**Remote handling robot for hazardous sites**

**Who needs it and why**
- Site safety teams must inspect and remove suspect packages and leaking containers without sending a person in.
- An integrator buys the robot, loads its own control software and sets it up for one customer's site.

**The product**
- A remotely driven tracked robot with a five-axis arm, a two-finger gripper and a pan-tilt camera.

**What it must do**
- Hold 3 kg at full reach, at least 1.0 m ahead of the machine's front, and stay upright on a level floor.
- Pick objects up from the floor ahead.
- Work at least 80° to either side without moving the base.
- Open the gripper to 130 mm at the tips and grip with 80 N there.
- Drive at 0.5 m/s, climb 10° ramps and cross 30 mm sills.
- Turn the camera through 300°, and tilt it from 40° down to 30° up.
- Work for one hour on a charge.

**Limits**
- No wider than 760 mm with the arm ahead, to pass 800 mm doorways.
- Base no longer than 950 mm.
- No heavier than 70 kg.
- Dry weather, but grit and mud on the running gear.
- After an emergency stop (ISO 13850) or a power failure, tracks, arm and grip must hold, without relying on software.

**What it must fit**
- The integrator's computer: 150 × 104 × 40 mm, four M4 threads on a 75 mm square, 12 V, 15 W, CAN bus.
- Hand tools on site: tracks tightened or changed, electronics reached.

**Volume and cost**
- Five a year.
- Build cost of €40,000 or less, including each robot's share of any tooling.

---

**What 3 kg at arm's length asks**

The load sits at the end of a long lever, so it sizes the whole arm. With links of 495 and 370 mm and 453 mm from the wrist to the grip point, the reach is 1,318 mm. The payload alone puts 3 × 9.81 × 1.318 = 39 N m on the shoulder. With the arm's own weight I estimate 125 N m at the shoulder, 53 at the elbow and 21 at the wrist, all with the arm level. These are still to be tested.

The mass budget is 55 kg. A heavier estimate gives 63 kg, and I use that for the drive sums.

**Where the arm stands**

An arm in the middle of the base would balance best, but it would reach only 1,318 − 412 = 906 mm past the front. That misses the 1.0 m. I put the turret near the front, 168 mm behind the tracks' leading edge, which gives about 1.15 m.

The price is a tipping moment ahead. Battery and track motors therefore go to the rear as a counterweight, and the tracks bear on the floor over 603 mm between end wheels.

**A light hull that holds axles**

The hull is a folded tub of 2 mm 5052 sheet with welded end walls. A 5 mm tub would be simpler at the axles, but 0.61 m² × 3 mm more aluminium adds 4.9 kg. Instead, a 5 mm doubler inside each side makes the wall 7 mm where the axles bolt on.

The belt runs 85 mm outboard of the wall. Half the robot on one road wheel is about 310 N, or 26 N m at the wall. An upright angle behind each road wheel spreads that over the wall's height.

**Drive and grit**

Slewing on the spot is the hardest steady duty. At a friction of 0.8, 63 kg and a 3 kg load on 603 mm of track need about 139 N a side, which is 14 N m at the 101 mm belt radius. Rolling resistance, taken as a tenth of the weight, adds 3 N m. Each gear motor is rated at 25 N m. At 360° a second the belt runs at 0.63 m/s.

Putting the sprocket straight on the gearbox would save a housing, but the belt's pull would then bend the gearbox shaft. Each sprocket has its own shaft in two sealed bearings behind a lip seal, and the motor only turns it.

The sprocket is an 8 mm toothed aluminium disc between two acetal halves. Aluminium spacers pass through the acetal, so the bolts clamp metal to metal.

**Five joints, three reducer sizes**

Worm gears would hold without brakes. But every 0.1° of play at the shoulder moves the fingers 2.3 mm. I choose strain wave sets of 160 to 1 with frameless motors, and accept a brake in each joint.

| Joint | Needed, N m | Rated, N m | Brake × 160, N m |
|---|---|---|---|
| Yaw, on a 10° ramp | 22 | 67 | 120 |
| Shoulder | 125 | 156 | 240 |
| Elbow | 53 | 67 | 120 |
| Wrist pitch | 21 | 40 | 120 |
| Wrist roll, load 150 mm off axis | 4 | 20 | 51 |

The shoulder's 156 N m is its motor's 1.5 N m × 160 × 0.65; its reducer allows 178. The elbow's reducer could not serve there, nor the wrist's at the elbow.

The three pitch joints are forks. A one-sided joint has fewer pieces, but sets each link to one side of the last, so that the load twists the arm. In the fork, a crossed roller bearing in one cheek locates the link, and a thin bearing on the other cheek's spigot keeps the cup centred.

The links are 6063 tubes, bonded and screwed onto milled tongues. The upper one is 65 × 50 × 3 mm. At 125 N m it sees about 14 MPa through its screw holes.

**A grip that needs no power**

A gear motor turns an M12 screw, whose bronze nut pushes on a lever of each finger through a link. For 100 N at the tips, each finger needs 14.6 N m about its pivot. On a 12 mm lever that is about 1,220 N a link, or some 2,500 N on the screw.

At a friction of 0.13 the screw takes 2.7 N m of the motor's 3. A ball screw would need less, but would run back when the power fails. The M12 thread's lead angle is 2.9°, so it locks. Its thrust goes into the palm and yoke and never reaches the gearbox.

**A camera beside a turning shoulder**

The camera must see past the arm, so it stands next to it on a low plinth. Its sweep of 109 mm and the shoulder's of 73 mm add up to 182 mm, on axes 183.6 mm apart. Bevelling the shoulder's cheek makes that possible, with under 2 mm to spare. That leaves out the mounts' fits and the shoulder's leads. Its sensor's lead is drawn 81 mm from the turret's axis, so the camera can touch it. Before release the leads must be laid closer in or the plinth moved away, with the fits added in.

**Stopping without software**

Two latching stop buttons open a contactor and a stop relay. The relay feeds the only supply of all seven brakes and enables the motor bridges of tracks, arm and gripper, so the brakes close without a processor. Computer, radio and camera stay on.

**Leads across the joints**

Slip rings would allow endless turning, which nobody asks for. Loops and clips serve 90° of yaw each way, to a stop pin, and 180° of roll each way. The gripper's leads are 235 mm long past the last clip, and half a turn takes 225.

**Making five a year**

A €10,000 mould spread over one year's five robots would add €2,000 to each, a twentieth of the cost aim. So none of the made pieces is moulded or cast. Hull and controller case are laser cut and folded, rollers and wheel halves are turned from acetal, the joints' housings and forks are turned and milled from 6061, and the elbow and wrist covers are printed in PETG. Reducers, motors, bearings, brakes, belts, radios and the camera head are bought.

**Building and repairing it**

The hull comes first, then track drives, wheels and belts, then the electrics. The deck goes on with pedestal and yaw drive already fitted. Each fork is built from its bearing cheek outward, so the motor goes on last. Hand, gripper and deck boxes follow, and the rear lid closes the hull.

The integrator's computer hangs by its 75 mm pattern in a tall case on that lid. Eight screws free the lid, and its leads are long enough to lay it aside. A push screw outside the hull tensions each track. Drawing the idler back 20 mm lets the belt come off.

**Check against the brief**

- 3 kg at full reach: to be tested; the joints' ratings exceed the estimated loads. Reach ahead: met, 1.14 m for 1.0 with the belt fully tightened.
- Staying upright: to be tested. I estimate 1.3 times the tipping moment straight ahead, and a lighter base lowers it.
- Floor pick-up: reach met, with the upper arm level and the elbow bent about 30°.
- Side work: met, 89° before the controller stops. On the camera's side the turret turns as far, but a level arm would hit the camera. The upper arm must be raised 50° there, and the integrator's software must keep the arm clear of the camera. At 80° the arm's middle then passes 147 mm from the camera's tilt axis; the camera's 109 mm and the arm's 28 mm take 137. The elbow stands 318 mm out and 379 mm up, so the 823 mm beyond it reach 318 + √(823² − 379²) = 1,049 mm from the turret's axis at shoulder height.
- Gripper: opening met, about 150 mm for 130. Force to be tested, as the motor has only a tenth in hand at 100 N.
- Speed: met within half reach, 0.63 m/s for 0.5. Beyond that the controller allows 0.1 m/s, which the buyer has yet to accept.
- Ramp: thrust met, about 180 N needed of 495 with the load aboard. Stability to be tested.
- Sills: clearance met, 39 mm under the floor's screw heads for 30. Climbing over them is to be tested.
- Camera: pan met, 350° for 300°, once the shoulder's leads are clear of it. Tilt met, 45° down to 38° up for 40° and 30°. Turned outward under an arm that leans back, the camera can't tilt fully until the arm moves away; the buyer has yet to be asked about that.
- One hour: to be tested. The battery holds 24 V × 20 Ah = 480 Wh.
- Width and length: met, 686 mm of 760 over the bolt heads and about 830 mm of 950 with the belt fully tightened.
- Mass: to be weighed; both estimates are under 70 kg.
- Grit and mud: to be tested. The boards on the forearm are open, so rain is excluded.
- Stop and holding: to be tested and assessed to ISO 13850. The operator's radio stop goes through the main board; if it needs the processor there, a safety-rated receiver must replace that path.
- Computer: met, 150 × 104 × 40 mm in a case 230 × 146 × 96 mm inside, with 24 W fused for its 15. Hand tools: met for the tracks, with 13 and 30 mm spanners. To be tested for the electronics, as two joint boards lie under the deck, up to 110 mm ahead of the lid's opening. The bonded arm tubes are workshop jobs.
- Cost: not costed. Untooled processes and shared joint pieces serve it. A priced parts list is due before release, with any mould for the belt's 31.7 mm pitch.

design.py (build123d, millimetres) builds the pieces and their assembly, and ends with product, the parts list, where each made piece names the folder of its shop programs. Its other words: bodies: what moves as one, the first standing still; joins: how the copies of a body hold; joints: a tree, each at 0 in the pose drawn; stops: copies that meet at the end of a range; loops: pins that close a linkage; couples: gears, screws, belts and cables; rolls: how it runs on the floor; cables: drawn only; order: each copy with the way it comes from, and how far; show: about six seconds of the product at work; along: threaded on before the wire is fixed; yearly: how many are made in a year; spec: the ratings, loads, sizes and flows of such a product; drives: what moves each axis; tools: tool points with their payload; tolerances: datums, sizes and fits that matter, by piece. Part 1 of 5:

FILE: design.py
"""Tracked robot with a five-axis arm, a two-finger gripper and a pan-tilt camera."""

import math
from types import SimpleNamespace as Sizes

from build123d import *


# ---------------------------------------------------------------- Pose and links
YAW = 74  # from straight ahead (-y) toward +x
UPPER_RISE, FORE_RISE, HAND_RISE = 122, 29, 13.5  # each link above the horizontal
FINGER_OPEN, FINGER_MOST = 10, 30
CAMERA_PAN, CAMERA_DIP = 210, 38
TURRET_Y, SHOULDER_Z = -245, 420
UPPER_L, FORE_L = 495, 370

# ---------------------------------------------------------------- Hull
HULL_W, HULL_L, HULL_Z, DECK_Z = 390, 720, 42, 245
HULL_T, HULL_BEND, HULL_LIP, DECK_T = 2, 2.5, 30, 5  # gauges and top flanges
HULL_TOP, FLOOR_Z = DECK_Z - DECK_T, HULL_Z + HULL_T
SEAM_Y, SEAM, LID_T = -100, 3, 2.5  # behind the seam a lid lifts off battery, fuses, boards and track motors
STRIP = Sizes(long=328, wide=24, y=SEAM_Y + 1, screws=[(x, SEAM_Y - 6) for x in (-150, -50, 50, 150)], foam=4)  # closes the seam from below
DRAINS = [(x, y) for x in (-150, 150) for y in (-335, 335)]
LID_Z = HULL_TOP + LID_T
DOUBLER_T, DOUBLER_L, DOUBLER_Z = 5, 704, (47, 177)
SIDE_T = HULL_T + DOUBLER_T
RIB = Sizes(leg=30, t=3, hole=17, top=232, bolt=221, post=34)  # an upright angle takes each road wheel's moment to floor and deck
DECK_SCREWS, LID_SCREWS = ([(side * 177, y) for side in (1, -1) for y in row] for row in (range(-345, -119, 75), (-80, 40, 235, 340)))
DOUBLER_BOLTS = [(-341, 88), (-341, 134)]
MEMBER, MEMBER_T, MEMBER_L, MEMBER_Y = 35, 3, 320, 50  # angles under the pedestal
MEMBER_BOLT_X = 145
GLAND_AT, CAMERA_WAY, RADIO_WAY = (0, -132), (-152, -230), (135, 20)  # cable holes in deck and lid
CASE_T = 1.5
GROMMET = {14: (10, 18, CASE_T), 18: (13, 23, LID_T), 20: (15, 25, DECK_T), 25: (19, 31, DECK_T), 40: (32, 48, DECK_T)}  # by hole: bore, flange, panel

# ---------------------------------------------------------------- Running gear
TRACK_X, TRACK_W = 280, 120
WHEEL_R, BAND_T, LUG_H, CORD_R = 99, 5, 7, 101
SPROCKET_TEETH, RUN_PITCHES = 20, 19
LUG_PITCH = 2 * math.pi * CORD_R / SPROCKET_TEETH
DRIVE_LUG = Sizes(root=15, tip=9, high=11, wide=22)
AXLE_Z = WHEEL_R + BAND_T + LUG_H
IDLER_Y = -302
SPROCKET_Y = IDLER_Y + RUN_PITCHES * LUG_PITCH
ROLLER_R, ROLLER_Y = 48, (-105, 95)
ROLLERS = [(y, AXLE_Z + way * (WHEEL_R - ROLLER_R)) for way in (-1, 1) for y in ROLLER_Y]
TRACK_OUT = TRACK_X - HULL_W / 2  # the belt's middle from the hull's side
WHEEL_HALF, LUG_WAY, WEB_OUT, RIM_T = 46, 15, 20, 3.5  # from the belt's middle: outer face, lug channel, web
DISC_T, HUB_D, HUB_FLANGE, HUB_PCD, HUB_BOLTS = 8, 44, 84, 70, 5
WHEEL_SPACER = (6.4, 10, WEB_OUT - DISC_T / 2)  # the bolts clamp metal to metal through the acetal
BEARING_SPAN, NAVE = 16.5, 20  # from the belt's middle: outer faces of the 6002 bearings, and of the nave
SLEEVE_L, SPACER_L = 36, 2 * (BEARING_SPAN - 9)
AXLE_END = TRACK_OUT + BEARING_SPAN + SLEEVE_L
AXLE = Sizes(stud=28, plain=4, flange=36, flange_t=7.5, flats=30)
TIE_T, SLOT_TRAVEL = 3, (-6, 20)  # 6 to tighten the belt, 20 back to get it on
LUG_Y, LUG_SPAN, LUG_SIZE, PUSH_H, PUSH_L = IDLER_Y + 48, 40, (20, 56, 20), 12, 70  # tensioner
SLOT_NUT = Sizes(neck=17, high=4.8, wide=26, t=4, ends=(-17, 31), play=0.4, relief=4, boss=20, boss_h=7.5)  # slides in the doubler and covers its slot
DRIVE = Sizes(spigot=54, short=0.5, flange=88, flange_t=6, pcd=72, long=60, bearings=(1.5, 37), seal=51, motor_l=168)  # the spigot ends short of the motor, so that the screws clamp the wall
HUB_FACE, HUB_NOSE, HUB_KEY = WEB_OUT + 6, DRIVE.bearings[1] + 12 - TRACK_OUT, (6, 32)
END_WASHER = Sizes(bore=8.5, od=32, t=6)  # passes the end bolt's 15 kN to the hub and both inner rings

# Strain wave cup sets, 160 to 1, each with its frameless motor, brake and output bearing.
RATIO = 160
ROLLER_35 = Sizes(name="35x95", bore=35, od=95, wide=15, pitch=66, land=58, relief=72, holes=8, inner_pcd=45, outer_pcd=83, screw=4, sink=4.4, outer_screw=16)
ROLLER_20 = Sizes(name="20x70", bore=20, od=70, wide=12, pitch=41.5, land=36, relief=48, holes=6, inner_pcd=28, outer_pcd=57, screw=3, sink=3.3, outer_screw=14)
# The rotor's magnet stands on an aluminium carrier: lap over the shaft, stand from the steel to its face, and proud of the brake's back.
CARRIER_BORE, CARRIER_D, LONG_CARRIER, SHORT_CARRIER = 6, 9, Sizes(lap=6, stand=12, proud=4), Sizes(lap=3, stand=5, proud=2)
BRAKE_56 = Sizes(name="1.5 Nm", od=56, long=31, pcd=48, bore=8, hub=14, disc=12, key=8, screw=40, can=58, sunk=0, carrier=LONG_CARRIER)
BRAKE_46 = Sizes(name="0.75 Nm", od=46, long=27, pcd=40, bore=6, hub=10.5, disc=12, key=8, screw=35, can=48, sunk=0, carrier=LONG_CARRIER)
BRAKE_39 = Sizes(name="0.32 Nm", od=39, long=14, pcd=33, bore=6, hub=10.5, disc=8, key=6, screw=20, can=48, sunk=7, carrier=SHORT_CARRIER)
SIZE_32 = Sizes(name="32", od=110, wide=14, pcd=100, screw=5, spline_screw=30, pitch=81.3, low=-23.8, boss=52, boss_t=7, bore=26, out_pcd=40, out_holes=8, out_screw=(5, 20),
                stand=6.2, hub=31.4, shaft=14, key=(5, 12), end_screw=4, room=83.5, bearing=ROLLER_35, brake=BRAKE_56, stator=70, stack=22, coil=5, gap_d=51, rotor=40, case=77)
SIZE_25 = Sizes(name="25", od=85, wide=10, pcd=75, screw=4, spline_screw=25, pitch=63.5, low=-21.8, boss=40, boss_t=5.5, bore=20, out_pcd=30, out_holes=8, out_screw=(4, 14),
                stand=5.2, hub=25.1, shaft=11, key=(4, 10), end_screw=4, room=65.5, bearing=ROLLER_35, brake=BRAKE_46, stator=60, stack=16, coil=4.5, gap_d=43, rotor=33, case=66)
SIZE_20 = Sizes(name="20", od=70, wide=7.5, pcd=62, screw=3, spline_screw=22, pitch=50.8, low=-21.3, boss=32, boss_t=4.5, bore=16, out_pcd=24, out_holes=6, out_screw=(4, 14),
                stand=4.7, hub=20.9, shaft=9, key=(3, 10), end_screw=3, room=53, bearing=ROLLER_20, brake=BRAKE_46, stator=50, stack=14, coil=4, gap_d=35, rotor=26, case=56)
SIZE_20_SHORT = Sizes(**vars(SIZE_20) | {"brake": BRAKE_39})  # the roll joint's slim brake lies sunk in its end shield
SPLINE_HOLES, MOTOR_FLANGE_T, CLAMP_T, SHIM_T, SPOOL_T, PILOT_H = 12, 8, 2, 0.2, 14, 4
SHIELD_IN, SHIELD_COLLAR, COVER_T = 7, 2, 2
WAVE_SPRING = Sizes(bore=16, od=21.6, t=0.25, fitted=1.5, squeeze=0.2)  # preloads the rear bearing, whose outer ring slides
# The front bearing locates the rotor both ways against the wave generator's thrust, 160 N at the shoulder's peak torque.
# A cap clamps its outer ring. The wave generator clamps its inner ring through a sleeve, on which a lip seal keeps the gear's grease from motor and brake.
BEARING_CAP = Sizes(od=44, bore=25, t=2.5, lip=1, gap=0.1, pcd=35.5, sink=6.8, screw=8)
ROTOR_SEAL = Sizes(shaft=18, bore=24, wide=3, clear=0.5)
SEAL_SLEEVE_BORE, SEAL_SLEEVE_L = 15.02, ROTOR_SEAL.wide + 2 * ROTOR_SEAL.clear
SENSOR_D, SENSOR_T, SENSOR_SCREWS, MAGNET = 18, 6, 12, (4, 2)
HOME = Sizes(d=5, long=20, gap=1.5, z=-8, angle={"25": 157.5, "20": 90})  # yaw and roll: a Hall switch meets a magnet in the output spool at mid range
RADIAL_ANGLES, LEAD_ANGLE, COVER_LEAD_ANGLE, LEAD_BUSH = (45, 165, 285), 105, 135, 7
PLAY = 0.02  # comes off every pilot and spigot
PRESS, SOFT_PRESS, JOURNAL = 0.02, 0.09, 0.005  # how tight a bearing or dowel sits in metal, a bearing in acetal, and on a ground k5 journal
for size in (SIZE_32, SIZE_25, SIZE_20, SIZE_20_SHORT):  # stations along the motor, from the circular spline's seat
    size.out = size.low - SHIM_T
    size.hub_end = size.wide + size.stand
    size.seal_z = size.hub_end + ROTOR_SEAL.clear
    size.front = size.hub_end + SEAL_SLEEVE_L
    size.cap_z = size.front + 7 + BEARING_CAP.lip
    size.stack_z = size.cap_z + 1 + size.coil
    size.shield = size.stack_z + size.stack + size.coil + 1.5
    size.rim = size.shield + 2 * SHIELD_IN + SHIELD_COLLAR
    size.brake_z = size.rim - size.brake.sunk
    size.magnet_z = size.brake_z + size.brake.long + size.brake.carrier.proud
    size.shaft_end = size.magnet_z - size.brake.carrier.stand
    size.cover_end = size.magnet_z + 1 + SENSOR_T + COVER_T

# ---------------------------------------------------------------- Turret and forks
PEDESTAL = Sizes(flange=168, flange_t=8, pcd=150, bolts=6, spigot=122, body=124, high=93, room=115, pilot=14, pockets=(103, 24), pocket=(10, 20))
YAW_SEAT = PEDESTAL.high - ROLLER_35.wide - SHIM_T - SPOOL_T + SIZE_25.out  # above the deck
YAW_MOST, YAW_STOP = 90, Sizes(r=54.5, pin=8, long=20, pressed=13, play=0.3, deep=6, nose=63.5)  # a pin in the turret runs in a groove in the pedestal
GAP = 0.5
TUBE_UPPER, TUBE_FORE, TUBE_CORNER = Sizes(high=50, wide=65, wall=3), Sizes(high=50, wide=50, wall=2.5), 1
BOND_LINE = 0.15  # each tongue is milled to its tube as measured, and bonded in with epoxy: about 2 MPa at the peak torques
TONGUE_L, TONGUE_SCREWS, TONGUE_SLOT = 45, (12, 34), (35, 17)
# A fork's sizes are measured from its axis, x away from the parent link, y toward the inside of the fold.
SHOULDER = Sizes(name="Shoulder", drive=SIZE_32, clock=150, wide=65, hub_r=54, support="JA035", pad=0, near_t=22, far_t=25, floor=9, near_r=54, far_r=58, tail=(-80, -54, 54), tail_t=None, neck=85,
                 screw=(8, 30), screws=[(-66, -28), (-66, 28)], dowel=(10, 20), dowels=[(-66, -43), (-66, 43)])
ELBOW = Sizes(name="Elbow", drive=SIZE_25, clock=90, wide=60, hub_r=46, support=6714, pad=3, near_t=22, far_t=21, floor=9, near_r=53, far_r=50, tail=(-116, -36, 25), tail_t=12, neck=60,
              screw=(6, 16), screws=[(-105, -24), (-80, -8)], dowel=(10, 20), dowels=[(-106, 9), (-62, -26)])
WRIST = Sizes(name="Wrist", drive=SIZE_20, clock=90, wide=44, hub_r=41, support=6712, pad=3, near_t=18, far_t=18, floor=7.5, near_r=46, far_r=46, tail=(-78, -25, 25), tail_t=10, neck=48,
              screw=(5, 16), screws=[(-68, -15), (-68, 15)], dowel=(8, 16), dowels=[(-52, -18), (-52, 18)])
# In each fork a sealed thin-section bearing round the flexspline's cup holds the hub on the circular spline's axis and keeps the grease in.
# Its inner ring slides on a spigot of the far cheek, so that the crossed roller bearing alone locates the hub lengthwise
SUPPORT = Sizes(shoulder=2, fit=0.01)
DOWEL_POSITION = 0.016  # zone of the reamed holes for each pair of dowels, in the forks and the palm
for fork in (SHOULDER, ELBOW, WRIST):
    fork.half = fork.wide / 2 + GAP  # the cheeks' inner faces
    fork.seat = fork.half + fork.floor
    fork.face = fork.seat + fork.drive.out  # where the flexspline sits in the hub
TURRET_BLOCK_T, HUB_SCREW_GRIP, CHEEK_BEVEL = 28, 18.5, 6  # the bevel brings the near cheek's sweep down to a radius of 73
HUB_RECESS = Sizes(wide=72, deep=4)  # in the turret block, under the shoulder's hub
HUB_POCKET = Sizes(at=16, long=24, wide=38, corner=8.5, deep=56)  # lightens the shoulder hub's neck
UPPER_TUBE_L = UPPER_L - SHOULDER.neck + ELBOW.tail[0]
FORE_TUBE_L = FORE_L - ELBOW.neck + WRIST.tail[0]
ELBOW_BOX = Sizes(turn=32, r=54, lobe=92, wide=82, plate=2, low=12, high=32, step=30, notch=50, wall=2, board=61, standoff=6, pcd=52, posts=(60, 180, 300))
WRIST_BOX = Sizes(back=-135, front=-12, top=-50, belly=(-67, 72), heel=30, chin=59, half=43.2, wall=2.5, clear=37, screws=[(-31.5, -26), (-31.5, 26)], boss=5.5)

# ---------------------------------------------------------------- Roll joint and gripper (along the hand from the pitch axis)
RING_AT, RING_T, RING_D = 117, 3, 89
BARREL_D, BARREL_END, BARREL_SPIGOT, ROLL_SEAT = 86, 197, (80, 107), 139
ROLL_BEARING = ROLL_SEAT - SIZE_20.out + SPOOL_T + SHIM_T
SOCKET_FLOOR, SOCKET_PILOT, SOCKET_SCREWS, SOCKET_RADIAL, SOCKET_BUSH, SOCKET_ANGLE = 6, 14, (28, 22), 112, 14, 255
NECK_D, NECK_END, CAN_D, CAN_START, CAN_END, CAN_BORE = 50, 232, 88, 250, 295, 76
NECK_START = ROLL_BEARING + ROLLER_20.wide + SHIM_T
YOKE = Sizes(motor=293, floor=299, end=356, high=48, inner=13.5, outer=20, pcd=82, angles=(0, 40, 140, 180, 220, 320))
PIVOT_AT, PIVOT_Y, PIVOT_D = 317, 24, 8
PIVOT_BORE = 8.04  # pressing closes the sintered bushes, so each pair is then burnished in line to this size for its m6 dowel
PALM = Sizes(start=328, seat=348, end=372, high=32, screws=341.5, dowels=333.5, dowel=(6, 12), span=20)
FINGER = Sizes(wide=22.6, long=146, tip=18, bow_at=68, bow_in=30, bow_out=46, ear=11, lever=12, eye=5.5, heel=5)
FINGER_INSIDE = FINGER.tip - 0.5 - PIVOT_Y
PAD = Sizes(at=121, long=44, wide=20, t=1.5)  # rubber on the fingertips
# A lead screw on the motor's shaft drives a nut, and two links push the fingers' levers
# 100 N at the tips is 15 N m a finger, 1250 N a link and 2500 N on the screw, which takes 2.7 N m and locks itself.
# The screw slides on the keyed shaft, so its thrust passes the motor by: into the dowelled palm on closing, into the yoke's floor on opening.
LEAD_SCREW = Sizes(d=12, thread=23, collar=18, collar_end=307, hub=14, hub_end=321, bore_l=16.5, key=(2, 12), key_at=307.5, run_out=315, washer=1.5, end_float=0.2)
MOTOR_BOSS = 2.5
GRIP_NUT = Sizes(wide=15, high=34, long=12, pins=12.5, floor=7.8, play=0.1)  # 12 MPa on its thread
LINK = Sizes(long=21, t=7, eye=4.5, pin=5, bore=5.03, slot=7.4)  # 36 MPa in its eyes

# ---------------------------------------------------------------- Deck equipment and electrics
CASE = Sizes(at=(158, -213), wide=134, long=174, high=53, t=CASE_T, bend=2, foot=18, feet=(-47, 51), fixings=[(-45, -70), (25, -70), (-45, 70), (25, 70)], hole=(-20, -48), way=50, lead=(-55, -60))
CONVERTER = Sizes(at=(6, 8), wide=100, long=142, high=58, fixings=(80, 120), plate=1.5, fan=(15, 31), fan_screws=36, plate_screws=(88, 46), top_screws=[(22, -58), (34, -42), (22, 25)])
TOWER = Sizes(at=(0, 127), wide=100, long=150, high=230, wall=2, corner=4, lid=2, rods=(-60, 60), window=(80, 100))
RADIO = Sizes(at=(147, 138), wide=85, long=125, high=114, fixings=(71, 145), lid_screws=(69, 109))
CAMERA_AT, PLINTH_D, PLINTH_H, PLINTH_BORE, PLINTH_PCD = (-183, -230), 130, 12, 88, 108
PLINTH_ANGLES, HEAD_ANGLES = (0, 90, 270), (60, 180, 300)  # screws into the deck, and into the head's foot
PAN_Z, TILT_Z = 86, 146  # above the plinth
HEAD_FOOT, PLINTH_GRIP = 9.5, 5.5
CAMERA_TAIL, CAMERA_L, CAMERA_LENS = -80, 136, 24  # centred on the pan axis, it sweeps a radius of 109
SHIELD_RIBS = 19
BATTERY = Sizes(at=(0, 153), wide=180, long=166, high=125, t=1.5, bend=2, strap=50, pad=6, squeeze=2, bolts=[(x, y) for x in (-14, 14) for y in (-100, 100)])
JOINT_BOARD, MAIN_BOARD, BOARD_T, BOARD_EDGE, BOARD_CORNER, STANDOFF = (70, 54), (120, 80), 1.6, 4, 2, 8
HULL_BOARDS, MAIN_AT = [(-105, -170), (105, -170)], (0, -75)
CONTACTOR_AT, FUSE_AT, FUSE_BLOCK_AT, GEAR_SCREWS, FUSE_PITCH = (-125, 40), (-125, 150), (-125, -55), 56, 14
# Where each plug stands on its board, and the harness's sizes
JOINT_PLUGS = {"bus in": (-15.5, 21), "bus out": (8, 21), "debug": (24, 20), "motor": (-20, -21), "brake": (-8.5, -21.5), "rotor": (3.5, -21.5), "link": (19, -21.5)}
MAIN_PLUGS = {"battery": (-45, 33), "drive": (-29, 33), "stop": (-14.5, 34), "coil": (-4, 34), "computer": (8, 34), "radio": (20.5, 34), "converter": (31, 33), "12 V": (42.5, 33),
              "yaw": (-40.5, -33), "arm": (-17, -33), "shoulder": (6.5, -33), "camera": (26, -34), "tracks": (42, -34), "debug": (33, -23)}
BUS_D, DATA_D, MOTOR_LEAD_D, SIGNAL_D, COAX_D, POWER_D, CORE_D = 6.5, 5, 3.5, 2.5, 2.5, 5, 4  # POWER_D is one core of 6 mm2, CORE_D one of 4 mm2
CLIP, UPPER_TIES, FORE_TIES = Sizes(d=12, t=1.2, wide=10, screw=14), (170, 310), (125, 200)
LOOP_CLIP = Sizes(d=8, t=1.2, wide=10, screw=12, cheek_y=-16, socket_z=92, socket_angle=330)  # one on each side of the wrist's pitch joint
LOOP_BOTTOM = (49, 20, -55)  # of the slack between them, where a tie holds the leads together
PANEL = {"Main switch": (0, 200, 22), "Charge socket": (-90, 200, 16)}  # rear wall: x, z, bush
STOPS_AT, START_AT = [(5, 20), (75, 305)], (0, -35)  # on the lid
ANTENNAS_AT = [(-130, 325), (-40, 325)]  # behind the computer's case
LID_PARTS = [*(("Stop button", at, 22) for at in STOPS_AT), ("Start button", START_AT, 22), *(("Antenna", at, 16) for at in ANTENNAS_AT)]  # name, place, bush

# ---------------------------------------------------------------- Threads and screws
PITCH = {2: 0.4, 3: 0.5, 4: 0.7, 5: 0.8, 6: 1, 8: 1.25, 12: 1.75}
CORE = {2: 1.6, 3: 2.5, 4: 3.3, 5: 4.2, 6: 5, 8: 6.8, 12: 10.2}
CLEAR = {2: 2.4, 3: 3.4, 4: 4.5, 5: 5.5, 6: 6.6, 8: 9, 12: 12.5}
SINK = {3: 6, 4: 8, 5: 10, 6: 11, 8: 15}
CAP_HEAD = {2: (3.8, 1.5), 3: (5.5, 2.5), 4: (7, 3), 5: (8.5, 4), 6: (10, 5), 8: (13, 6)}
BUTTON_HEAD = {3: (5.7, 2), 4: (7.6, 2.5), 5: (9.5, 3), 6: (10.5, 4), 8: (14, 5)}
NUT = {4: (7, 3.2), 5: (8, 4.7), 6: (10, 5.2), 8: (13, 6.8), 12: (18, 10.8)}
LOCK_NUT_H = {4: 5, 5: 6.2, 6: 7, 8: 9.2, 12: 14.4}
BALL_BEARING = {708: (8, 22, 7, 12.1), 6002: (15, 32, 9, 20.4), 6004: (20, 42, 12, 27), 6900: (10, 22, 6, 13.8), 6902: (15, 28, 7, 19.2), 6712: (60, 75, 7, 65), 6714: (70, 85, 7, 75),
                "JA035": (88.9, 101.6, 6.35, 93.6)}
KEY_DEPTH = {2: 1.2, 3: 1.8, 4: 2.5, 5: 3, 6: 3.5}
LEAD_IN, SLEEVE_EDGE, COUNTERSINK = 0.5, 0.3, 11.4
UP, DOWN = (Align.CENTER, Align.CENTER, Align.MIN), (Align.CENTER, Align.CENTER, Align.MAX)


# ================================================================ Features
def polar(r, angle):
    return r * math.cos(math.radians(angle)), r * math.sin(math.radians(angle))


def circle_of(pcd, count, start=0):
    return [polar(pcd / 2, start + 360 * k / count) for k in range(count)]


def corners_of(long, wide):
    return [(i * long / 2, j * wide / 2) for i in (-1, 1) for j in (-1, 1)]


def board_holes(board):
    return corners_of(board[0] - 2 * BOARD_EDGE, board[1] - 2 * BOARD_EDGE)


def moved(points, by):
    return [(x + by[0], y + by[1]) for x, y in points]


def top(z, points=((0, 0),)):
    """Places on a face at height z that looks up."""
    return [Pos(x, y, z) for x, y in points]


def under(z, points=((0, 0),)):
    """Places on a face at height z that looks down."""
    return [Pos(x, y, z) * Rot(180, 0, 0) for x, y in points]


def around(d, z, angles):
    """Places on a cylinder of diameter d, looking outward."""
    return [Rot(0, 0, a) * Pos(d / 2, 0, z) * Rot(0, 90, 0) for a in angles]


def half_section(*corners, edge=LEAD_IN):
    """Sketch to revolve about Z, through (diameter, z); every square outside corner is chamfered."""
    points = [Vector(d / 2, z) for d, z in corners]
    sense = sum(a.X * b.Y - b.X * a.Y for a, b in zip(points, points[1:] + points[:1]))
    outline = []
    for a, b, c in zip(points[-1:] + points, points, points[1:] + points[:1]):
        u, v = b - a, c - b
        if edge and b.X > 0 and abs(u.dot(v)) < 1e-6 and u.cross(v).Z * sense > 0:
            cut = min(edge, 0.4 * u.length, 0.4 * v.length)
            outline += [b - u.normalized() * cut, b + v.normalized() * cut]
        else:
            outline.append(b)
    with BuildSketch(Plane.XZ) as sketch:
        with BuildLine():
            Polyline(*outline, close=True)
        make_face()
    return sketch.sketch


def ring_section(bore, od, low, high, edge=LEAD_IN):
    return half_section((bore, low), (od, low), (od, high), (bore, high), edge=edge)


def bores(places, d, depth):
    """Plain holes or flat-bottomed counterbores."""
    with Locations(*places):
        Cylinder(d / 2, depth, align=DOWN, mode=Mode.SUBTRACT)


def drilled(places, d, depth):
    """Blind holes that end in the drill's point."""
    bores(places, d, depth)
    with Locations(*[place * Pos(0, 0, -depth) for place in places]):
        Cone(0, d / 2, 0.3 * d, align=DOWN, mode=Mode.SUBTRACT)


def tapped(places, d, depth):
    """Blind threads, drilled two pitches deeper."""
    bores(places, d, depth)
    drilled(places, CORE[d], depth + 2 * PITCH[d])


def counterbored(places, d, sink, depth):
    bores(places, SINK[d], sink)
    bores(places, CLEAR[d], depth)


def seats(places, d, depth):
    """Bores with a lead-in chamfer."""
    bores(places, d, depth)
    with Locations(*places):
        Cone(d / 2, d / 2 + LEAD_IN, LEAD_IN, align=DOWN, mode=Mode.SUBTRACT)


def pilots(places, d, high, play=PLAY):
    """Centring bosses with a lead-in chamfer."""
    r = (d - play) / 2
    with Locations(*places):
        Cylinder(r, high - LEAD_IN, align=UP)
        with Locations((0, 0, high - LEAD_IN)):
            Cone(r, r - LEAD_IN, LEAD_IN, align=UP)


def key_seat(d, z, width, long):
    """Keyway to DIN 6885 on the +x side of a shaft."""
    with BuildSketch(Plane.YZ.offset(d / 2)) as slot:
        with Locations((0, z)):
            SlotOverall(long, width, rotation=90)
    extrude(slot.sketch, amount=-KEY_DEPTH[width], mode=Mode.SUBTRACT)


def keyway_depth(d, width):
    """From the axis to the back of a hub's keyway."""
    return d / 2 + width - KEY_DEPTH[width] + 0.3


def key_way(d, width, low, high):
    """Keyway to DIN 6885 on the +x side of a bore."""
    with Locations((0, 0, low)):
        Box(keyway_depth(d, width), width, high - low, align=(Align.MIN, Align.CENTER, Align.MIN), mode=Mode.SUBTRACT)


def bent_strip(points, t, bend):
    """Section of a folded sheet: points run along the middle of its thickness."""
    with BuildSketch() as sketch:
        with BuildLine():
            FilletPolyline(*points, radius=bend + t / 2)
            offset(amount=t / 2, side=Side.BOTH, kind=Kind.ARC)
        make_face()
        for end, before in ((points[0], points[1]), (points[-1], points[-2])):
            way = Vector(end) - Vector(before)
            with Locations(Pos(*end) * Rot(0, 0, math.degrees(math.atan2(way.Y, way.X)))):
                Rectangle(t, 1.2 * t, align=(Align.MIN, Align.CENTER), mode=Mode.SUBTRACT)
    return sketch.sketch


def tangent(point, r, way):
    """Where the line from a point touches the circle of radius r about the origin."""
    return polar(r, math.degrees(math.atan2(point[1], point[0]) + way * math.acos(r / math.hypot(*point))))


# ================================================================ Hull
def on_side(side, y, z):
    """A place on the hull's right (1) or left (-1) side, looking outward."""
    return Location(Plane((side * HULL_W / 2, y, z), x_dir=(0, side, 0), z_dir=(side, 0, 0)))


def side_holes():
    """What tub and doubler share, in (y, z)."""
    with BuildSketch() as holes:
        with Locations(*ROLLERS):
            Circle(CLEAR[12] / 2)
        with Locations((IDLER_Y + sum(SLOT_TRAVEL) / 2, AXLE_Z)):
            SlotCenterToCenter(SLOT_TRAVEL[1] - SLOT_TRAVEL[0], CLEAR[12])
        with Locations(*[(y, RIB.bolt) for y in ROLLER_Y]):
            Circle(CLEAR[6] / 2)
        with Locations((SPROCKET_Y, AXLE_Z)):
            Circle(DRIVE.spigot / 2 + 0.2)
        with Locations(*moved(circle_of(DRIVE.pcd, 4, 45), (SPROCKET_Y, AXLE_Z)), *DOUBLER_BOLTS, *[(LUG_Y, AXLE_Z + k * LUG_SPAN / 2) for k in (-1, 1)]):
            Circle(CLEAR[6] / 2)
    return holes.sketch


def hull_fold():
    x, low, high = (HULL_W - HULL_T) / 2, HULL_Z + HULL_T / 2, HULL_TOP - HULL_T / 2
    lip = HULL_W / 2 - HULL_LIP
    return [(-lip, high), (-x, high), (-x, low), (x, low), (x, high), (lip, high)]


def floor_standoffs():
    return [p for at in HULL_BOARDS for p in moved(board_holes(JOINT_BOARD), at)] + moved(board_holes(MAIN_BOARD), MAIN_AT)


def gear_screws(at):
    return moved([(0, -GEAR_SCREWS / 2), (0, GEAR_SCREWS / 2)], at)


def make_hull_tub():
    with BuildPart() as tub:
        extrude(Plane.XZ * bent_strip(hull_fold(), HULL_T, HULL_BEND), amount=HULL_L / 2, both=True)
        extrude(Plane.YZ * side_holes(), amount=HULL_W, both=True, mode=Mode.SUBTRACT)
        bores(top(HULL_TOP, DECK_SCREWS + LID_SCREWS), 6.4, HULL_T)  # for M5 clinch nuts
        bores(top(FLOOR_Z, floor_standoffs()), 4.2, HULL_T)  # for M3 clinch standoffs
        bores(top(FLOOR_Z, moved(BATTERY.bolts, BATTERY.at) + gear_screws(CONTACTOR_AT) + gear_screws(FUSE_AT) + gear_screws(FUSE_BLOCK_AT)), CLEAR[5], HULL_T)
        bores(top(FLOOR_Z, DRAINS), 6, HULL_T)
    return tub.part


def make_end_wall(panel=()):
    high = HULL_TOP - HULL_T - FLOOR_Z
    with BuildPart() as wall:
        with BuildSketch():
            with Locations((0, FLOOR_Z + high / 2)):
                RectangleRounded(HULL_W - 2 * HULL_T, high, HULL_BEND)
            with Locations((0, HULL_TOP - HULL_T)):
                Rectangle(HULL_W - 2 * HULL_LIP, 2 * HULL_T)
            for x, z, bush in panel:
                with Locations((x, z)):
                    Circle(bush / 2 + 0.15, mode=Mode.SUBTRACT)
        extrude(amount=HULL_T)
    return wall.part


def make_front_wall():
    return make_end_wall()


def make_rear_wall():
    return make_end_wall(PANEL.values())


def make_side_doubler():
    low, high = DOUBLER_Z
    with BuildPart() as doubler:
        with BuildSketch():
            with Locations((0, (low + high) / 2)):
                RectangleRounded(DOUBLER_L, high - low, 10)
            with Locations(*[(y, low) for y in ROLLER_Y]):
                RectangleRounded(RIB.post, RIB.top - low, 6, align=(Align.CENTER, Align.MIN))  # under the ribs
            add(side_holes(), mode=Mode.SUBTRACT)
            with Locations((IDLER_Y + sum(SLOT_TRAVEL) / 2, AXLE_Z)):
                way = SLOT_NUT.neck + SLOT_NUT.play
                RectangleRounded(way + SLOT_TRAVEL[1] - SLOT_TRAVEL[0], way, 1, mode=Mode.SUBTRACT)
            edges = [LUG_Y + 16, *(y + k * RIB.post / 2 for y in ROLLER_Y for k in (-1, 1)), SPROCKET_Y - 49]
            for front, rear in zip(edges[::2], edges[1::2]):  # lightening windows
                with Locations(((front + rear) / 2, (low + high) / 2)):
                    RectangleRounded(rear - front, high - low - 30, 16, mode=Mode.SUBTRACT)
        extrude(amount=DOUBLER_T)
    return doubler.part


def make_wheel_rib():
    """Its corner lies on the z axis, and its back on y = 0."""
    with BuildPart() as rib:
        with BuildSketch(Plane.XY.offset(DOUBLER_Z[0])):
            Rectangle(RIB.leg, RIB.leg, align=Align.MIN)
            with Locations((RIB.t, RIB.t)):
                Rectangle(RIB.leg, RIB.leg, align=Align.MIN, mode=Mode.SUBTRACT)
        extrude(amount=RIB.top - DOUBLER_Z[0])
        for z, d in (*((z, 12) for y, z in ROLLERS if y == ROLLER_Y[0]), (RIB.bolt, 6)):
            bores([Pos(RIB.hole, 0, z) * Rot(90, 0, 0)], CLEAR[d], RIB.t)
    return rib.part


def pedestal_bolts():
    return circle_of(PEDESTAL.pcd, PEDESTAL.bolts)


def member_bolts():
    return [(x, y) for x in (-MEMBER_BOLT_X, MEMBER_BOLT_X) for y in (-MEMBER_Y - MEMBER / 2, MEMBER_Y + MEMBER / 2)]


def radio_studs():
    return moved(corners_of(*RADIO.fixings), RADIO.at)


def tower_rods():
    return moved([(0, y) for y in TOWER.rods], TOWER.at)


def plinth_screws():
    return [polar(PLINTH_PCD / 2, a) for a in PLINTH_ANGLES]


def deck_threads():
    case_feet = [(CASE.feet[0], k * (CASE.long + CASE.foot) / 2) for k in (-1, 1)]
    return moved(CASE.fixings + case_feet, CASE.at) + moved(plinth_screws(), CAMERA_AT) + STRIP.screws


def top_plate(front, rear):
    with BuildSketch() as outline:
        with Locations((0, (front + rear) / 2)):
            RectangleRounded(HULL_W, rear - front, 4)
    return outline.sketch


def make_deck():
    with BuildPart() as deck:
        extrude(top_plate(-HULL_L / 2, SEAM_Y), amount=DECK_T)
        bores(top(DECK_T, [(0, TURRET_Y)]), PEDESTAL.spigot + 0.3, DECK_T)
        bores(top(DECK_T, moved(pedestal_bolts(), (0, TURRET_Y))), CLEAR[8], DECK_T)
        with Locations(*top(DECK_T, DECK_SCREWS + moved(member_bolts(), (0, TURRET_Y)))):
            CounterSinkHole(CLEAR[5] / 2, COUNTERSINK / 2, depth=DECK_T, counter_sink_angle=90)
        bores(top(DECK_T, deck_threads()), 4, DECK_T)
        bores(top(DECK_T, [GLAND_AT]), 25, DECK_T)  # for grommets
        bores(top(DECK_T, [CAMERA_WAY]), 20, DECK_T)
        bores(top(DECK_T, moved([CASE.hole], CASE.at)), 40, DECK_T)
    return deck.part


def make_seam_strip():
    with BuildPart() as strip:
        with BuildSketch():
            with Locations((0, STRIP.y)):
                RectangleRounded(STRIP.long, STRIP.wide, 2)
        extrude(amount=HULL_T)
        bores(top(HULL_T, STRIP.screws), CLEAR[4], HULL_T)
    return strip.part


def make_rear_lid():
    with BuildPart() as lid:
        with BuildSketch():
            add(top_plate(SEAM_Y + SEAM, HULL_L / 2))
            with Locations(TOWER.at):
                RectangleRounded(*TOWER.window, 10, mode=Mode.SUBTRACT)  # the computer's leads and cooling air
        extrude(amount=LID_T)
        bores(top(LID_T, LID_SCREWS), CLEAR[5], LID_T)
        bores(top(LID_T, tower_rods()), CLEAR[4], LID_T)
        bores(top(LID_T, radio_studs()), 4, LID_T)  # for M4 clinch studs
        bores(top(LID_T, [RADIO_WAY]), 18, LID_T)  # for a grommet
        for _, at, bush in LID_PARTS:
            bores(top(LID_T, [at]), bush + 0.3, LID_T)
    return lid.part


def make_cross_member():
    """Its corner lies on the x axis, and its back on z = 0."""
    with BuildPart() as member:
        with BuildSketch(Plane.YZ):
            Rectangle(MEMBER, MEMBER, align=Align.MIN)
            with Locations((MEMBER_T, MEMBER_T)):
                Rectangle(MEMBER, MEMBER, align=Align.MIN, mode=Mode.SUBTRACT)
        extrude(amount=MEMBER_L / 2, both=True)
        bores(under(0, [(x, MEMBER_Y + MEMBER - y) for x, y in pedestal_bolts() if y > 1]), CLEAR[8], MEMBER_T)
        bores(under(0, [(x, MEMBER_Y + MEMBER - y) for x, y in member_bolts() if y > 1]), CLEAR[5], MEMBER_T)
    return member.part


def tray_fold():
    x, low = (BATTERY.wide + BATTERY.t) / 2 + BATTERY.bend, BATTERY.t / 2
    return [(-x, 22), (-x, low), (x, low), (x, 22)]


def strap_fold():
    y, low, high = (BATTERY.long + BATTERY.t) / 2 + BATTERY.bend, BATTERY.t / 2, BATTERY.high + BATTERY.pad - BATTERY.squeeze + BATTERY.t / 2
    return [(-y - 22, low), (-y, low), (-y, high), (y, high), (y, low), (y + 22, low)]


def make_battery_tray():
    with BuildPart() as tray:
        extrude(Plane.XZ * bent_strip(tray_fold(), BATTERY.t, BATTERY.bend), amount=strap_fold()[-1][0], both=True)
        bores(top(BATTERY.t, BATTERY.bolts), CLEAR[5], BATTERY.t)
        with BuildSketch():
            RectangleRounded(BATTERY.wide - 50, BATTERY.long - 40, 12)
        extrude(amount=BATTERY.t, mode=Mode.SUBTRACT)
    return tray.part


def make_battery_strap():
    with BuildPart() as strap:
        extrude(Plane.YZ * bent_strip(strap_fold(), BATTERY.t, BATTERY.bend), amount=BATTERY.strap / 2, both=True)
        bores(top(BATTERY.t, BATTERY.bolts), CLEAR[5], BATTERY.t)
    return strap.part


# ================================================================ Running gear
def make_stub_axle():
    a, seat, end = AXLE, TRACK_OUT - BEARING_SPAN, AXLE_END - 0.5
    with BuildPart() as axle:
        revolve(half_section((0, -a.stud), (10, -a.stud), (12, 1 - a.stud), (12, 0), (a.flange, 0), (a.flange, a.flange_t), (20, a.flange_t), (20, 18), (18.5, 22), (18.5, seat), (15 - PLAY, seat), (15 - PLAY, end), (0, end)), Axis.Z)
        tapped(top(end), 8, 20)
        with PolarLocations(a.flats / 2, 2):
            Box(a.flange, a.flange, a.flange_t, align=(Align.MIN, Align.CENTER, Align.MIN), mode=Mode.SUBTRACT)  # spanner flats
    return axle.part


def make_slot_nut():
    """Holds the idler's axle from inside, so that the track is tensioned from outside; its flange bears on z = 0."""
    n = SLOT_NUT
    with BuildPart() as nut:
        with BuildSketch():
            with Locations((sum(n.ends) / 2, 0)):
                RectangleRounded(n.ends[1] - n.ends[0], n.wide, 3)
        extrude(amount=-n.t)
        with BuildSketch():
            RectangleRounded(n.neck, n.neck, 1.5)
        extrude(amount=n.high)
        with Locations((0, 0, -n.t)):
            Cylinder(n.boss / 2, n.boss_h, align=DOWN)
        bores(top(n.high), CLEAR[12], n.relief)  # clamped up, its thread stays 2.2 short of the axle's plain shank
        bores(top(n.high), 12, n.high + n.t + n.boss_h)
    return nut.part


def nave_bore(tight):
    """Bore for two 6002 bearings between a shoulder and a circlip, from the top down."""
    d = 32 - tight
    return [(d, NAVE), (d, BEARING_SPAN + 1.3), (33.7, BEARING_SPAN + 1.3), (33.7, BEARING_SPAN), (d, BEARING_SPAN), (d, -BEARING_SPAN), (27, -BEARING_SPAN), (27, -NAVE)]


def make_roller():
    d, rim = 2 * ROLLER_R, 2 * (ROLLER_R - RIM_T)
    with BuildPart() as roller:
        revolve(half_section(*nave_bore(SOFT_PRESS), (rim, -NAVE), (rim, -WHEEL_HALF), (d, -WHEEL_HALF), (d, -LUG_WAY), (HUB_D, -LUG_WAY), (HUB_D, LUG_WAY), (d, LUG_WAY),
                             (d, WHEEL_HALF), (rim, WHEEL_HALF), (rim, NAVE), edge=0.3), Axis.Z)
    return roller.part


def make_idler_hub():
    d, t = HUB_D - 0.1, DISC_T / 2
    with BuildPart() as hub:
        revolve(half_section(*nave_bore(PRESS), (d, -NAVE), (d, -t), (HUB_FLANGE, -t), (HUB_FLANGE, t), (d, t), (d, NAVE), edge=0.3), Axis.Z)
        bores(top(t, circle_of(HUB_PCD, HUB_BOLTS)), CLEAR[6], DISC_T)
    return hub.part


def make_wheel_half():
    d, rim = 2 * WHEEL_R, 2 * (WHEEL_R - RIM_T)
    with BuildPart() as half:
        revolve(half_section((HUB_D, DISC_T / 2), (HUB_FLANGE, DISC_T / 2), (HUB_FLANGE, LUG_WAY), (d, LUG_WAY), (d, WHEEL_HALF), (rim, WHEEL_HALF), (rim, WEB_OUT), (HUB_D, WEB_OUT)), Axis.Z)
        bores(top(WEB_OUT, circle_of(HUB_PCD, HUB_BOLTS)), WHEEL_SPACER[1] + 0.1, WEB_OUT)
        bores(top(WEB_OUT, circle_of(138, 2 * HUB_BOLTS, 90 / HUB_BOLTS)), 34, WEB_OUT)  # dirt falls through these
    return half.part


def make_sprocket_disc():
    tip, lug = WHEEL_R - 1, DRIVE_LUG
    floor = WHEEL_R - lug.high - 1
    with BuildPart() as disc:
        with BuildSketch():
            Circle(tip)
            with PolarLocations(0, SPROCKET_TEETH):
                Polygon((floor, -lug.tip / 2 - 0.2), (WHEEL_R, -lug.root / 2 - 0.4), (WHEEL_R, lug.root / 2 + 0.4), (floor, lug.tip / 2 + 0.2), align=None, mode=Mode.SUBTRACT)
            Circle(HUB_D / 2 + 0.1, mode=Mode.SUBTRACT)
            with PolarLocations(HUB_PCD / 2, HUB_BOLTS):
                Circle(CLEAR[6] / 2, mode=Mode.SUBTRACT)
            with PolarLocations(62, 2 * HUB_BOLTS, 90 / HUB_BOLTS):
                Circle(15, mode=Mode.SUBTRACT)
        extrude(amount=DISC_T)
    return disc.part


def make_sprocket_hub():
    d = HUB_D - 0.1
    with BuildPart() as hub:
        revolve(half_section((20, HUB_NOSE), (27.5, HUB_NOSE), (30, HUB_NOSE + 2), (30, -WEB_OUT), (d, -WEB_OUT), (d, WEB_OUT), (HUB_FLANGE, WEB_OUT), (HUB_FLANGE, HUB_FACE), (20, HUB_FACE)), Axis.Z)
        key_way(20, HUB_KEY[0], HUB_NOSE, HUB_FACE)
        bores(top(HUB_FACE, circle_of(HUB_PCD, HUB_BOLTS)), CLEAR[6], HUB_FACE - WEB_OUT)
    return hub.part


def make_drive_housing():
    d, bore, first, shoulder = DRIVE.spigot, 42, DRIVE.bearings[0], DRIVE.bearings[1] + 12  # H7 for two 6004, whose outer rings stand still under the load
    with BuildPart() as housing:
        revolve(half_section((bore, DRIVE.short - SIDE_T), (d, DRIVE.short - SIDE_T), (d, 0), (DRIVE.flange, 0), (DRIVE.flange, DRIVE.flange_t), (d, DRIVE.flange_t), (d, DRIVE.long), (47, DRIVE.long), (47, DRIVE.seal),
                             (37, DRIVE.seal), (37, shoulder), (bore, shoulder), (bore, first), (44.5, first), (44.5, first - 1.85), (bore, first - 1.85), edge=0.3), Axis.Z)
        bores(top(DRIVE.flange_t, circle_of(DRIVE.pcd, 4, 45)), CLEAR[6], DRIVE.flange_t)
    return housing.part


MOTOR_KEY_Z, HUB_KEY_Z = -SIDE_T - 13, TRACK_OUT


def make_drive_shaft():
    """It turns under the belt's load, so both 6004 sit on a k5 journal; the sprocket's hub slides on beyond it."""
    first, hub, end = DRIVE.bearings[0], TRACK_OUT + HUB_NOSE, TRACK_OUT + HUB_FACE - 0.5
    with BuildPart() as shaft:
        revolve(half_section((0, -SIDE_T - 25), (14 - PLAY, -SIDE_T - 25), (14 - PLAY, first - 5), (26, first - 5), (26, first), (20 + JOURNAL, first), (20 + JOURNAL, hub - LEAD_IN),
                             (20 - PLAY, hub), (20 - PLAY, end), (0, end)), Axis.Z)
        tapped(top(end), 8, 20)
        key_seat(14, MOTOR_KEY_Z, 5, 20)
        key_seat(20, HUB_KEY_Z - 10, *HUB_KEY)
    return shaft.part


def make_sleeve(bore, od, long):
    with BuildPart() as sleeve:
        revolve(ring_section(bore, od, 0, long, SLEEVE_EDGE), Axis.Z)
    return sleeve.part


def make_axle_sleeve():
    return make_sleeve(15.2, 19.5, SLEEVE_L)


def make_bearing_spacer():
    return make_sleeve(15.2, 19.5, SPACER_L)


def make_drive_sleeve():
    return make_sleeve(20.2, 26, DRIVE.bearings[1] - DRIVE.bearings[0] - 12)


def make_end_washer():
    w = END_WASHER
    with BuildPart() as washer:
        revolve(ring_section(0, w.od, 0, w.t), Axis.Z)
        bores(top(w.t), w.bore, w.t)
    return washer.part


def make_tension_lug():
    long, wide, high = LUG_SIZE
    with BuildPart() as lug:
        with BuildSketch():
            RectangleRounded(long, wide, 3)
        extrude(amount=high)
        bores(top(high, [(0, -LUG_SPAN / 2), (0, LUG_SPAN / 2)]), CLEAR[6], high)
        bores(around(long, PUSH_H, [0]), 8, long)
    return lug.part


def make_tie_plate():
    """From the idler's axle at the origin to the first road wheel's."""
    reach, big, small = math.dist((IDLER_Y, AXLE_Z), ROLLERS[0]), 40, 24
    turn = math.degrees(math.acos((big - small) / reach))
    with BuildPart() as plate:
        with BuildSketch():
            Circle(big)
            with Locations((reach, 0)):
                Circle(small)
            Polygon(polar(big, turn), polar(big, -turn), *moved([polar(small, -turn), polar(small, turn)], (reach, 0)), align=None)
            with Locations((sum(SLOT_TRAVEL) / 2, 0)):
                SlotCenterToCenter(SLOT_TRAVEL[1] - SLOT_TRAVEL[0], CLEAR[8], mode=Mode.SUBTRACT)
            with Locations((reach, 0)):
                Circle(CLEAR[8] / 2, mode=Mode.SUBTRACT)
        extrude(amount=TIE_T)
    return plate.part


def make_track():
    """Endless corded rubber track about the idler at the origin and the sprocket on +x."""
    run, band = RUN_PITCHES * LUG_PITCH, WHEEL_R + BAND_T
    stations = [Pos(k * LUG_PITCH, 0) * Rot(0, 0, a) for k in range(1, RUN_PITCHES) for a in (90, 270)]
    stations += [Pos(x, 0) * Rot(0, 0, a + k * 360 / SPROCKET_TEETH) for x, a in ((0, 90), (run, 270)) for k in range(SPROCKET_TEETH // 2 + 1)]
    with BuildSketch() as band_section:
        with Locations((run / 2, 0)):
            SlotCenterToCenter(run, 2 * band)
            SlotCenterToCenter(run, 2 * WHEEL_R, mode=Mode.SUBTRACT)
    with BuildPart() as row:  # three tread blocks, the middle one set ahead, and a drive lug inside
        for block, lead in ((-1, 0), (0, 3), (1, 0)):
            with BuildSketch(Plane.XY.offset(block * TRACK_W / 3)):
                Polygon((band - 1, lead - 11), (band + LUG_H, lead - 8), (band + LUG_H, lead + 8), (band - 1, lead + 11), align=None)
            extrude(amount=TRACK_W / 6, both=True)
        with BuildSketch():
            Polygon((WHEEL_R - DRIVE_LUG.high, -DRIVE_LUG.tip / 2), (WHEEL_R + 0.5, -DRIVE_LUG.root / 2), (WHEEL_R + 0.5, DRIVE_LUG.root / 2), (WHEEL_R - DRIVE_LUG.high, DRIVE_LUG.tip / 2), align=None)
        extrude(amount=DRIVE_LUG.wide / 2, both=True)
    with BuildPart() as track:
        extrude(band_section.sketch, amount=TRACK_W / 2, both=True)
        with Locations(*stations):
            add(row.part)
    return track.part

def make_track_motor():
    """Gear motor with encoder and brake; its flange is z = 0."""
    with BuildPart() as motor:
        revolve(half_section((28.4, 3), (41.95, 3), (41.95, 0), (86, 0), (86, -18), (72, -18), (72, -78), (76, -78), (76, -140), (66, -140), (66, -DRIVE.motor_l),
                             (0, -DRIVE.motor_l), (0, -36), (34.4, -36), (34.4, -29.9), (28.4, -29.9), edge=1), Axis.Z)
        bores(top(0, circle_of(DRIVE.pcd, 4, 45)), 6, 16)
    return motor.part


def make_track_motor_output():
    with BuildPart() as quill:
        revolve(half_section((0, -36), (34, -36), (34, -30), (28, -30), (28, 3), (14, 3), (14, -27), (0, -27)), Axis.Z)
        key_way(14, 5, -27, 3)
    return quill.part


# ================================================================ Joint drives
def out_holes(size):
    """The flexspline's screws lie between those of the bearing's inner ring."""
    return circle_of(size.out_pcd, size.out_holes, 180 / size.out_holes)


def inner_holes(bearing):
    return circle_of(bearing.inner_pcd, bearing.holes)


def outer_holes(bearing):
    return circle_of(bearing.outer_pcd, bearing.holes)


def spline_holes(size):
    return circle_of(size.pcd, SPLINE_HOLES)


def sensor_holes():
    return circle_of(SENSOR_SCREWS, 2)


def out_thread(size):
    d, long = size.out_screw
    return math.ceil(long - CLAMP_T - size.boss_t + 1.5 * PITCH[d])


def make_circular_spline(size):
    with BuildPart() as ring:
        revolve(ring_section(size.pitch + 0.2, size.od - PLAY, 0, size.wide), Axis.Z)  # the fine teeth are drawn smooth
        bores(top(size.wide, spline_holes(size)), size.screw + 0.5, size.wide)
    return ring.part


def make_flexspline(size):
    d, low = size.pitch - 0.6, size.low
    with BuildPart() as cup:
        revolve(half_section((size.bore, low), (size.boss, low), (size.boss, low + 1), (d - 6, low + 1), (d - 1, low + 3.5), (d - 1, -1), (d, 0), (d, size.wide), (d - 2.4, size.wide), (d - 2.4, low + 4),
                             (d - 7, low + 1.7), (size.boss, low + 1.7), (size.boss, low + size.boss_t), (size.bore, low + size.boss_t), edge=0), Axis.Z)
        bores(top(low + size.boss_t, out_holes(size)), size.out_screw[0] + 0.5, size.boss_t)
    return cup.part


def make_wave_generator(size):
    d, race, face, end = size.pitch - 3.2, 0.82 * size.pitch, size.wide - 0.3, size.hub_end
    with BuildPart() as plug:
        revolve(half_section((size.shaft, 0), (d, 0), (d, face), (race + 4, face), (race + 4, face - 2), (race - 4, face - 2), (race - 4, face), (size.hub, face), (size.hub, end), (size.shaft, end), edge=0.3), Axis.Z)
        key_way(size.shaft, size.key[0], 0, end)
    return plug.part


def make_clamp_ring(size):
    with BuildPart() as ring:
        with BuildSketch():
            Circle(size.boss / 2 + 1)
            Circle(size.bore / 2 - 1, mode=Mode.SUBTRACT)
            with Locations(*out_holes(size)):
                Circle(CLEAR[size.out_screw[0]] / 2, mode=Mode.SUBTRACT)
        extrude(amount=CLAMP_T)
    return ring.part


def make_shim(bore, od, holes, screw):
    """Raises the friction in a bolted face from 0.15 to 0.5."""
    with BuildPart() as shim:
        with BuildSketch():
            Circle(od / 2)
            Circle(bore / 2 + 0.1, mode=Mode.SUBTRACT)
            with Locations(*holes):
                Circle(CLEAR[screw] / 2, mode=Mode.SUBTRACT)
        extrude(amount=SHIM_T)
    return shim.part


def make_friction_shim(size):
    return make_shim(size.bore, size.boss, out_holes(size), size.out_screw[0])


def make_ring_shim(bearing):
    return make_shim(bearing.bore, bearing.land, inner_holes(bearing), bearing.screw)


def make_outer_ring(bearing):
    with BuildPart() as ring:
        revolve(ring_section(bearing.pitch + 0.3, bearing.od, 0, bearing.wide), Axis.Z)
        bores(top(bearing.wide, outer_holes(bearing)), 2 * bearing.screw + 0.2, bearing.sink)
        bores(top(bearing.wide, outer_holes(bearing)), CLEAR[bearing.screw], bearing.wide)
    return ring.part


def make_inner_ring(bearing):
    with BuildPart() as ring:
        revolve(ring_section(bearing.bore, bearing.pitch, 0, bearing.wide), Axis.Z)
        bores(top(bearing.wide, inner_holes(bearing)), bearing.screw, bearing.wide)
    return ring.part


def cap_holes():
    return circle_of(BEARING_CAP.pcd, 3)


def make_motor_housing(size):
    flange, end, coils = size.wide + MOTOR_FLANGE_T, size.shield + SHIELD_IN, size.stator - 2.5
    floor, recess = size.cap_z - BEARING_CAP.t - BEARING_CAP.gap, max(size.hub, ROTOR_SEAL.bore) + 2
    with BuildPart() as housing:
        revolve(half_section((recess, size.wide + 1), (size.pitch + 1, size.wide + 1), (size.pitch + 1, size.wide), (size.od - PLAY, size.wide), (size.od - PLAY, flange), (size.case, flange), (size.case, end),
                             (size.stator + 0.04, end), (size.stator + 0.04, size.stack_z), (coils, size.stack_z), (coils, floor), (28, floor), (28, size.front), (ROTOR_SEAL.bore, size.front),
                             (ROTOR_SEAL.bore, size.seal_z), (recess, size.seal_z)), Axis.Z)
        tapped(top(floor, cap_holes()), 3, 6.5)
        bores(top(flange, spline_holes(size)), CLEAR[size.screw], MOTOR_FLANGE_T)
        bores(around(size.case, size.shield + SHIELD_IN / 2, RADIAL_ANGLES), CLEAR[3], 4.5)
        bores([housing_bush(size)], LEAD_BUSH, 4.5)
    return housing.part


def make_bearing_cap():
    """Its back is z = 0; its lip bears on the 6902's outer ring before its rim meets the housing."""
    c = BEARING_CAP
    with BuildPart() as cap:
        revolve(half_section((c.bore, 0), (c.bore, -c.lip), (28.2, -c.lip), (28.2, -c.t), (c.od, -c.t), (c.od, 0), edge=0), Axis.Z)
        with Locations(*top(0, cap_holes())):
            CounterSinkHole(CLEAR[3] / 2, c.sink / 2, depth=c.t, counter_sink_angle=90)
    return cap.part


def make_seal_sleeve():
    return make_sleeve(SEAL_SLEEVE_BORE, ROTOR_SEAL.shaft, SEAL_SLEEVE_L)


def housing_bush(size):
    """Where the winding's lead leaves the housing."""
    return around(size.case, size.shield - 4, [LEAD_ANGLE])[0]


def brake_holes(brake):
    return circle_of(brake.pcd, 3, LEAD_ANGLE)


def cover_screws(size, d):
    return around(d, size.rim - SHIELD_IN / 2, RADIAL_ANGLES)


def make_end_shield(size):
    """Carries the rear bearing and its wave spring; the brake bolts to its back and the cover slips over it."""
    brake, low, collar = size.brake, size.shield, size.shield + SHIELD_IN
    inner, floor = brake.can - PLAY, low + 6 + WAVE_SPRING.fitted
    recess = [(brake.od + 0.5, size.rim), (brake.od + 0.5, size.brake_z)] if brake.sunk else []
    with BuildPart() as shield:
        revolve(half_section((22, low), (size.stator, low), (size.stator, collar), (size.case, collar), (size.case, collar + SHIELD_COLLAR), (inner, collar + SHIELD_COLLAR), (inner, size.rim),
                             *recess, (18.5, size.brake_z), (18.5, floor), (22, floor)), Axis.Z)
        tapped(around(size.stator, low + SHIELD_IN / 2, RADIAL_ANGLES), 3, 6.5)
        if brake.sunk:
            bores(top(size.brake_z, brake_holes(brake)) + cover_screws(size, brake.can), 3, size.brake_z - low)
        else:
            tapped(top(size.brake_z, brake_holes(brake)), 3, 10.5)
            tapped(cover_screws(size, brake.can), 3, 7)
    return shield.part


def make_motor_cover(size):
    low, end, bore = size.rim - SHIELD_IN, size.cover_end, size.brake.can
    od = bore + 2 * COVER_T
    with BuildPart() as cover:
        revolve(half_section((bore, low), (od, low), (od, end - 1.5), (od - 3, end), (0, end), (0, end - COVER_T), (bore, end - COVER_T)), Axis.Z)
        bores(top(end, sensor_holes()), CLEAR[2], COVER_T)
        bores(cover_screws(size, od), CLEAR[3], 3)
        bores([cover_bush(size)], LEAD_BUSH, 3)
    return cover.part


def cover_bush(size):
    """Where the brake's and the sensor's leads leave the cover."""
    return around(size.brake.can + 2 * COVER_T, size.cover_end - COVER_T - 4, [COVER_LEAD_ANGLE])[0]


def make_lead_bush(hole=LEAD_BUSH):
    bore, d, flange = hole - 1.4, hole - 0.05, hole + 2.5
    with BuildPart() as bush:
        revolve(half_section((bore, -2.3), (d, -2.3), (d, 0), (flange, 0), (flange, 1), (bore, 1), edge=0.25), Axis.Z)
    return bush.part


def brake_key_z(size):
    return size.brake_z + (2 + size.brake.disc) / 2


def make_rotor_shaft(size):
    hub, front, drum, rear, end = size.hub_end + 0.5, size.front + 7, size.stack_z - 2, size.shield, size.shaft_end
    d, seat, tail, tip, step = size.shaft - PLAY, size.rotor - 0.04, size.brake.bore - PLAY, CARRIER_BORE - PLAY, end - size.brake.carrier.lap - 0.5
    stepped = [(tail, step), (tip, step)] if tail > tip else []
    with BuildPart() as shaft:
        revolve(half_section((0, 0.5), (d, 0.5), (d, hub), (15 + JOURNAL, hub), (15 + JOURNAL, front), (18.5, front), (18.5, drum - 1.5), (size.rotor + 3, drum - 1.5), (size.rotor + 3, drum), (seat, drum), (seat, drum + size.stack + 4),
                             (13.5, drum + size.stack + 4), (13.5, rear), (10 + JOURNAL, rear), (10 + JOURNAL, rear + 7), (tail, rear + 7), *stepped, (tip, end), (0, end), edge=0.3), Axis.Z)
        tapped(under(0.5), size.end_screw, 8)
        if size.rotor > 30:
            bores(top(drum + size.stack + 4, circle_of(size.rotor / 2 + 8.5, 6)), size.rotor / 2 - 12, size.stack + 5.5)  # less inertia
        key_seat(size.shaft, size.hub_end / 2 + 0.2, *size.key)
        key_seat(size.brake.bore, brake_key_z(size), 2, size.brake.key)
    return shaft.part
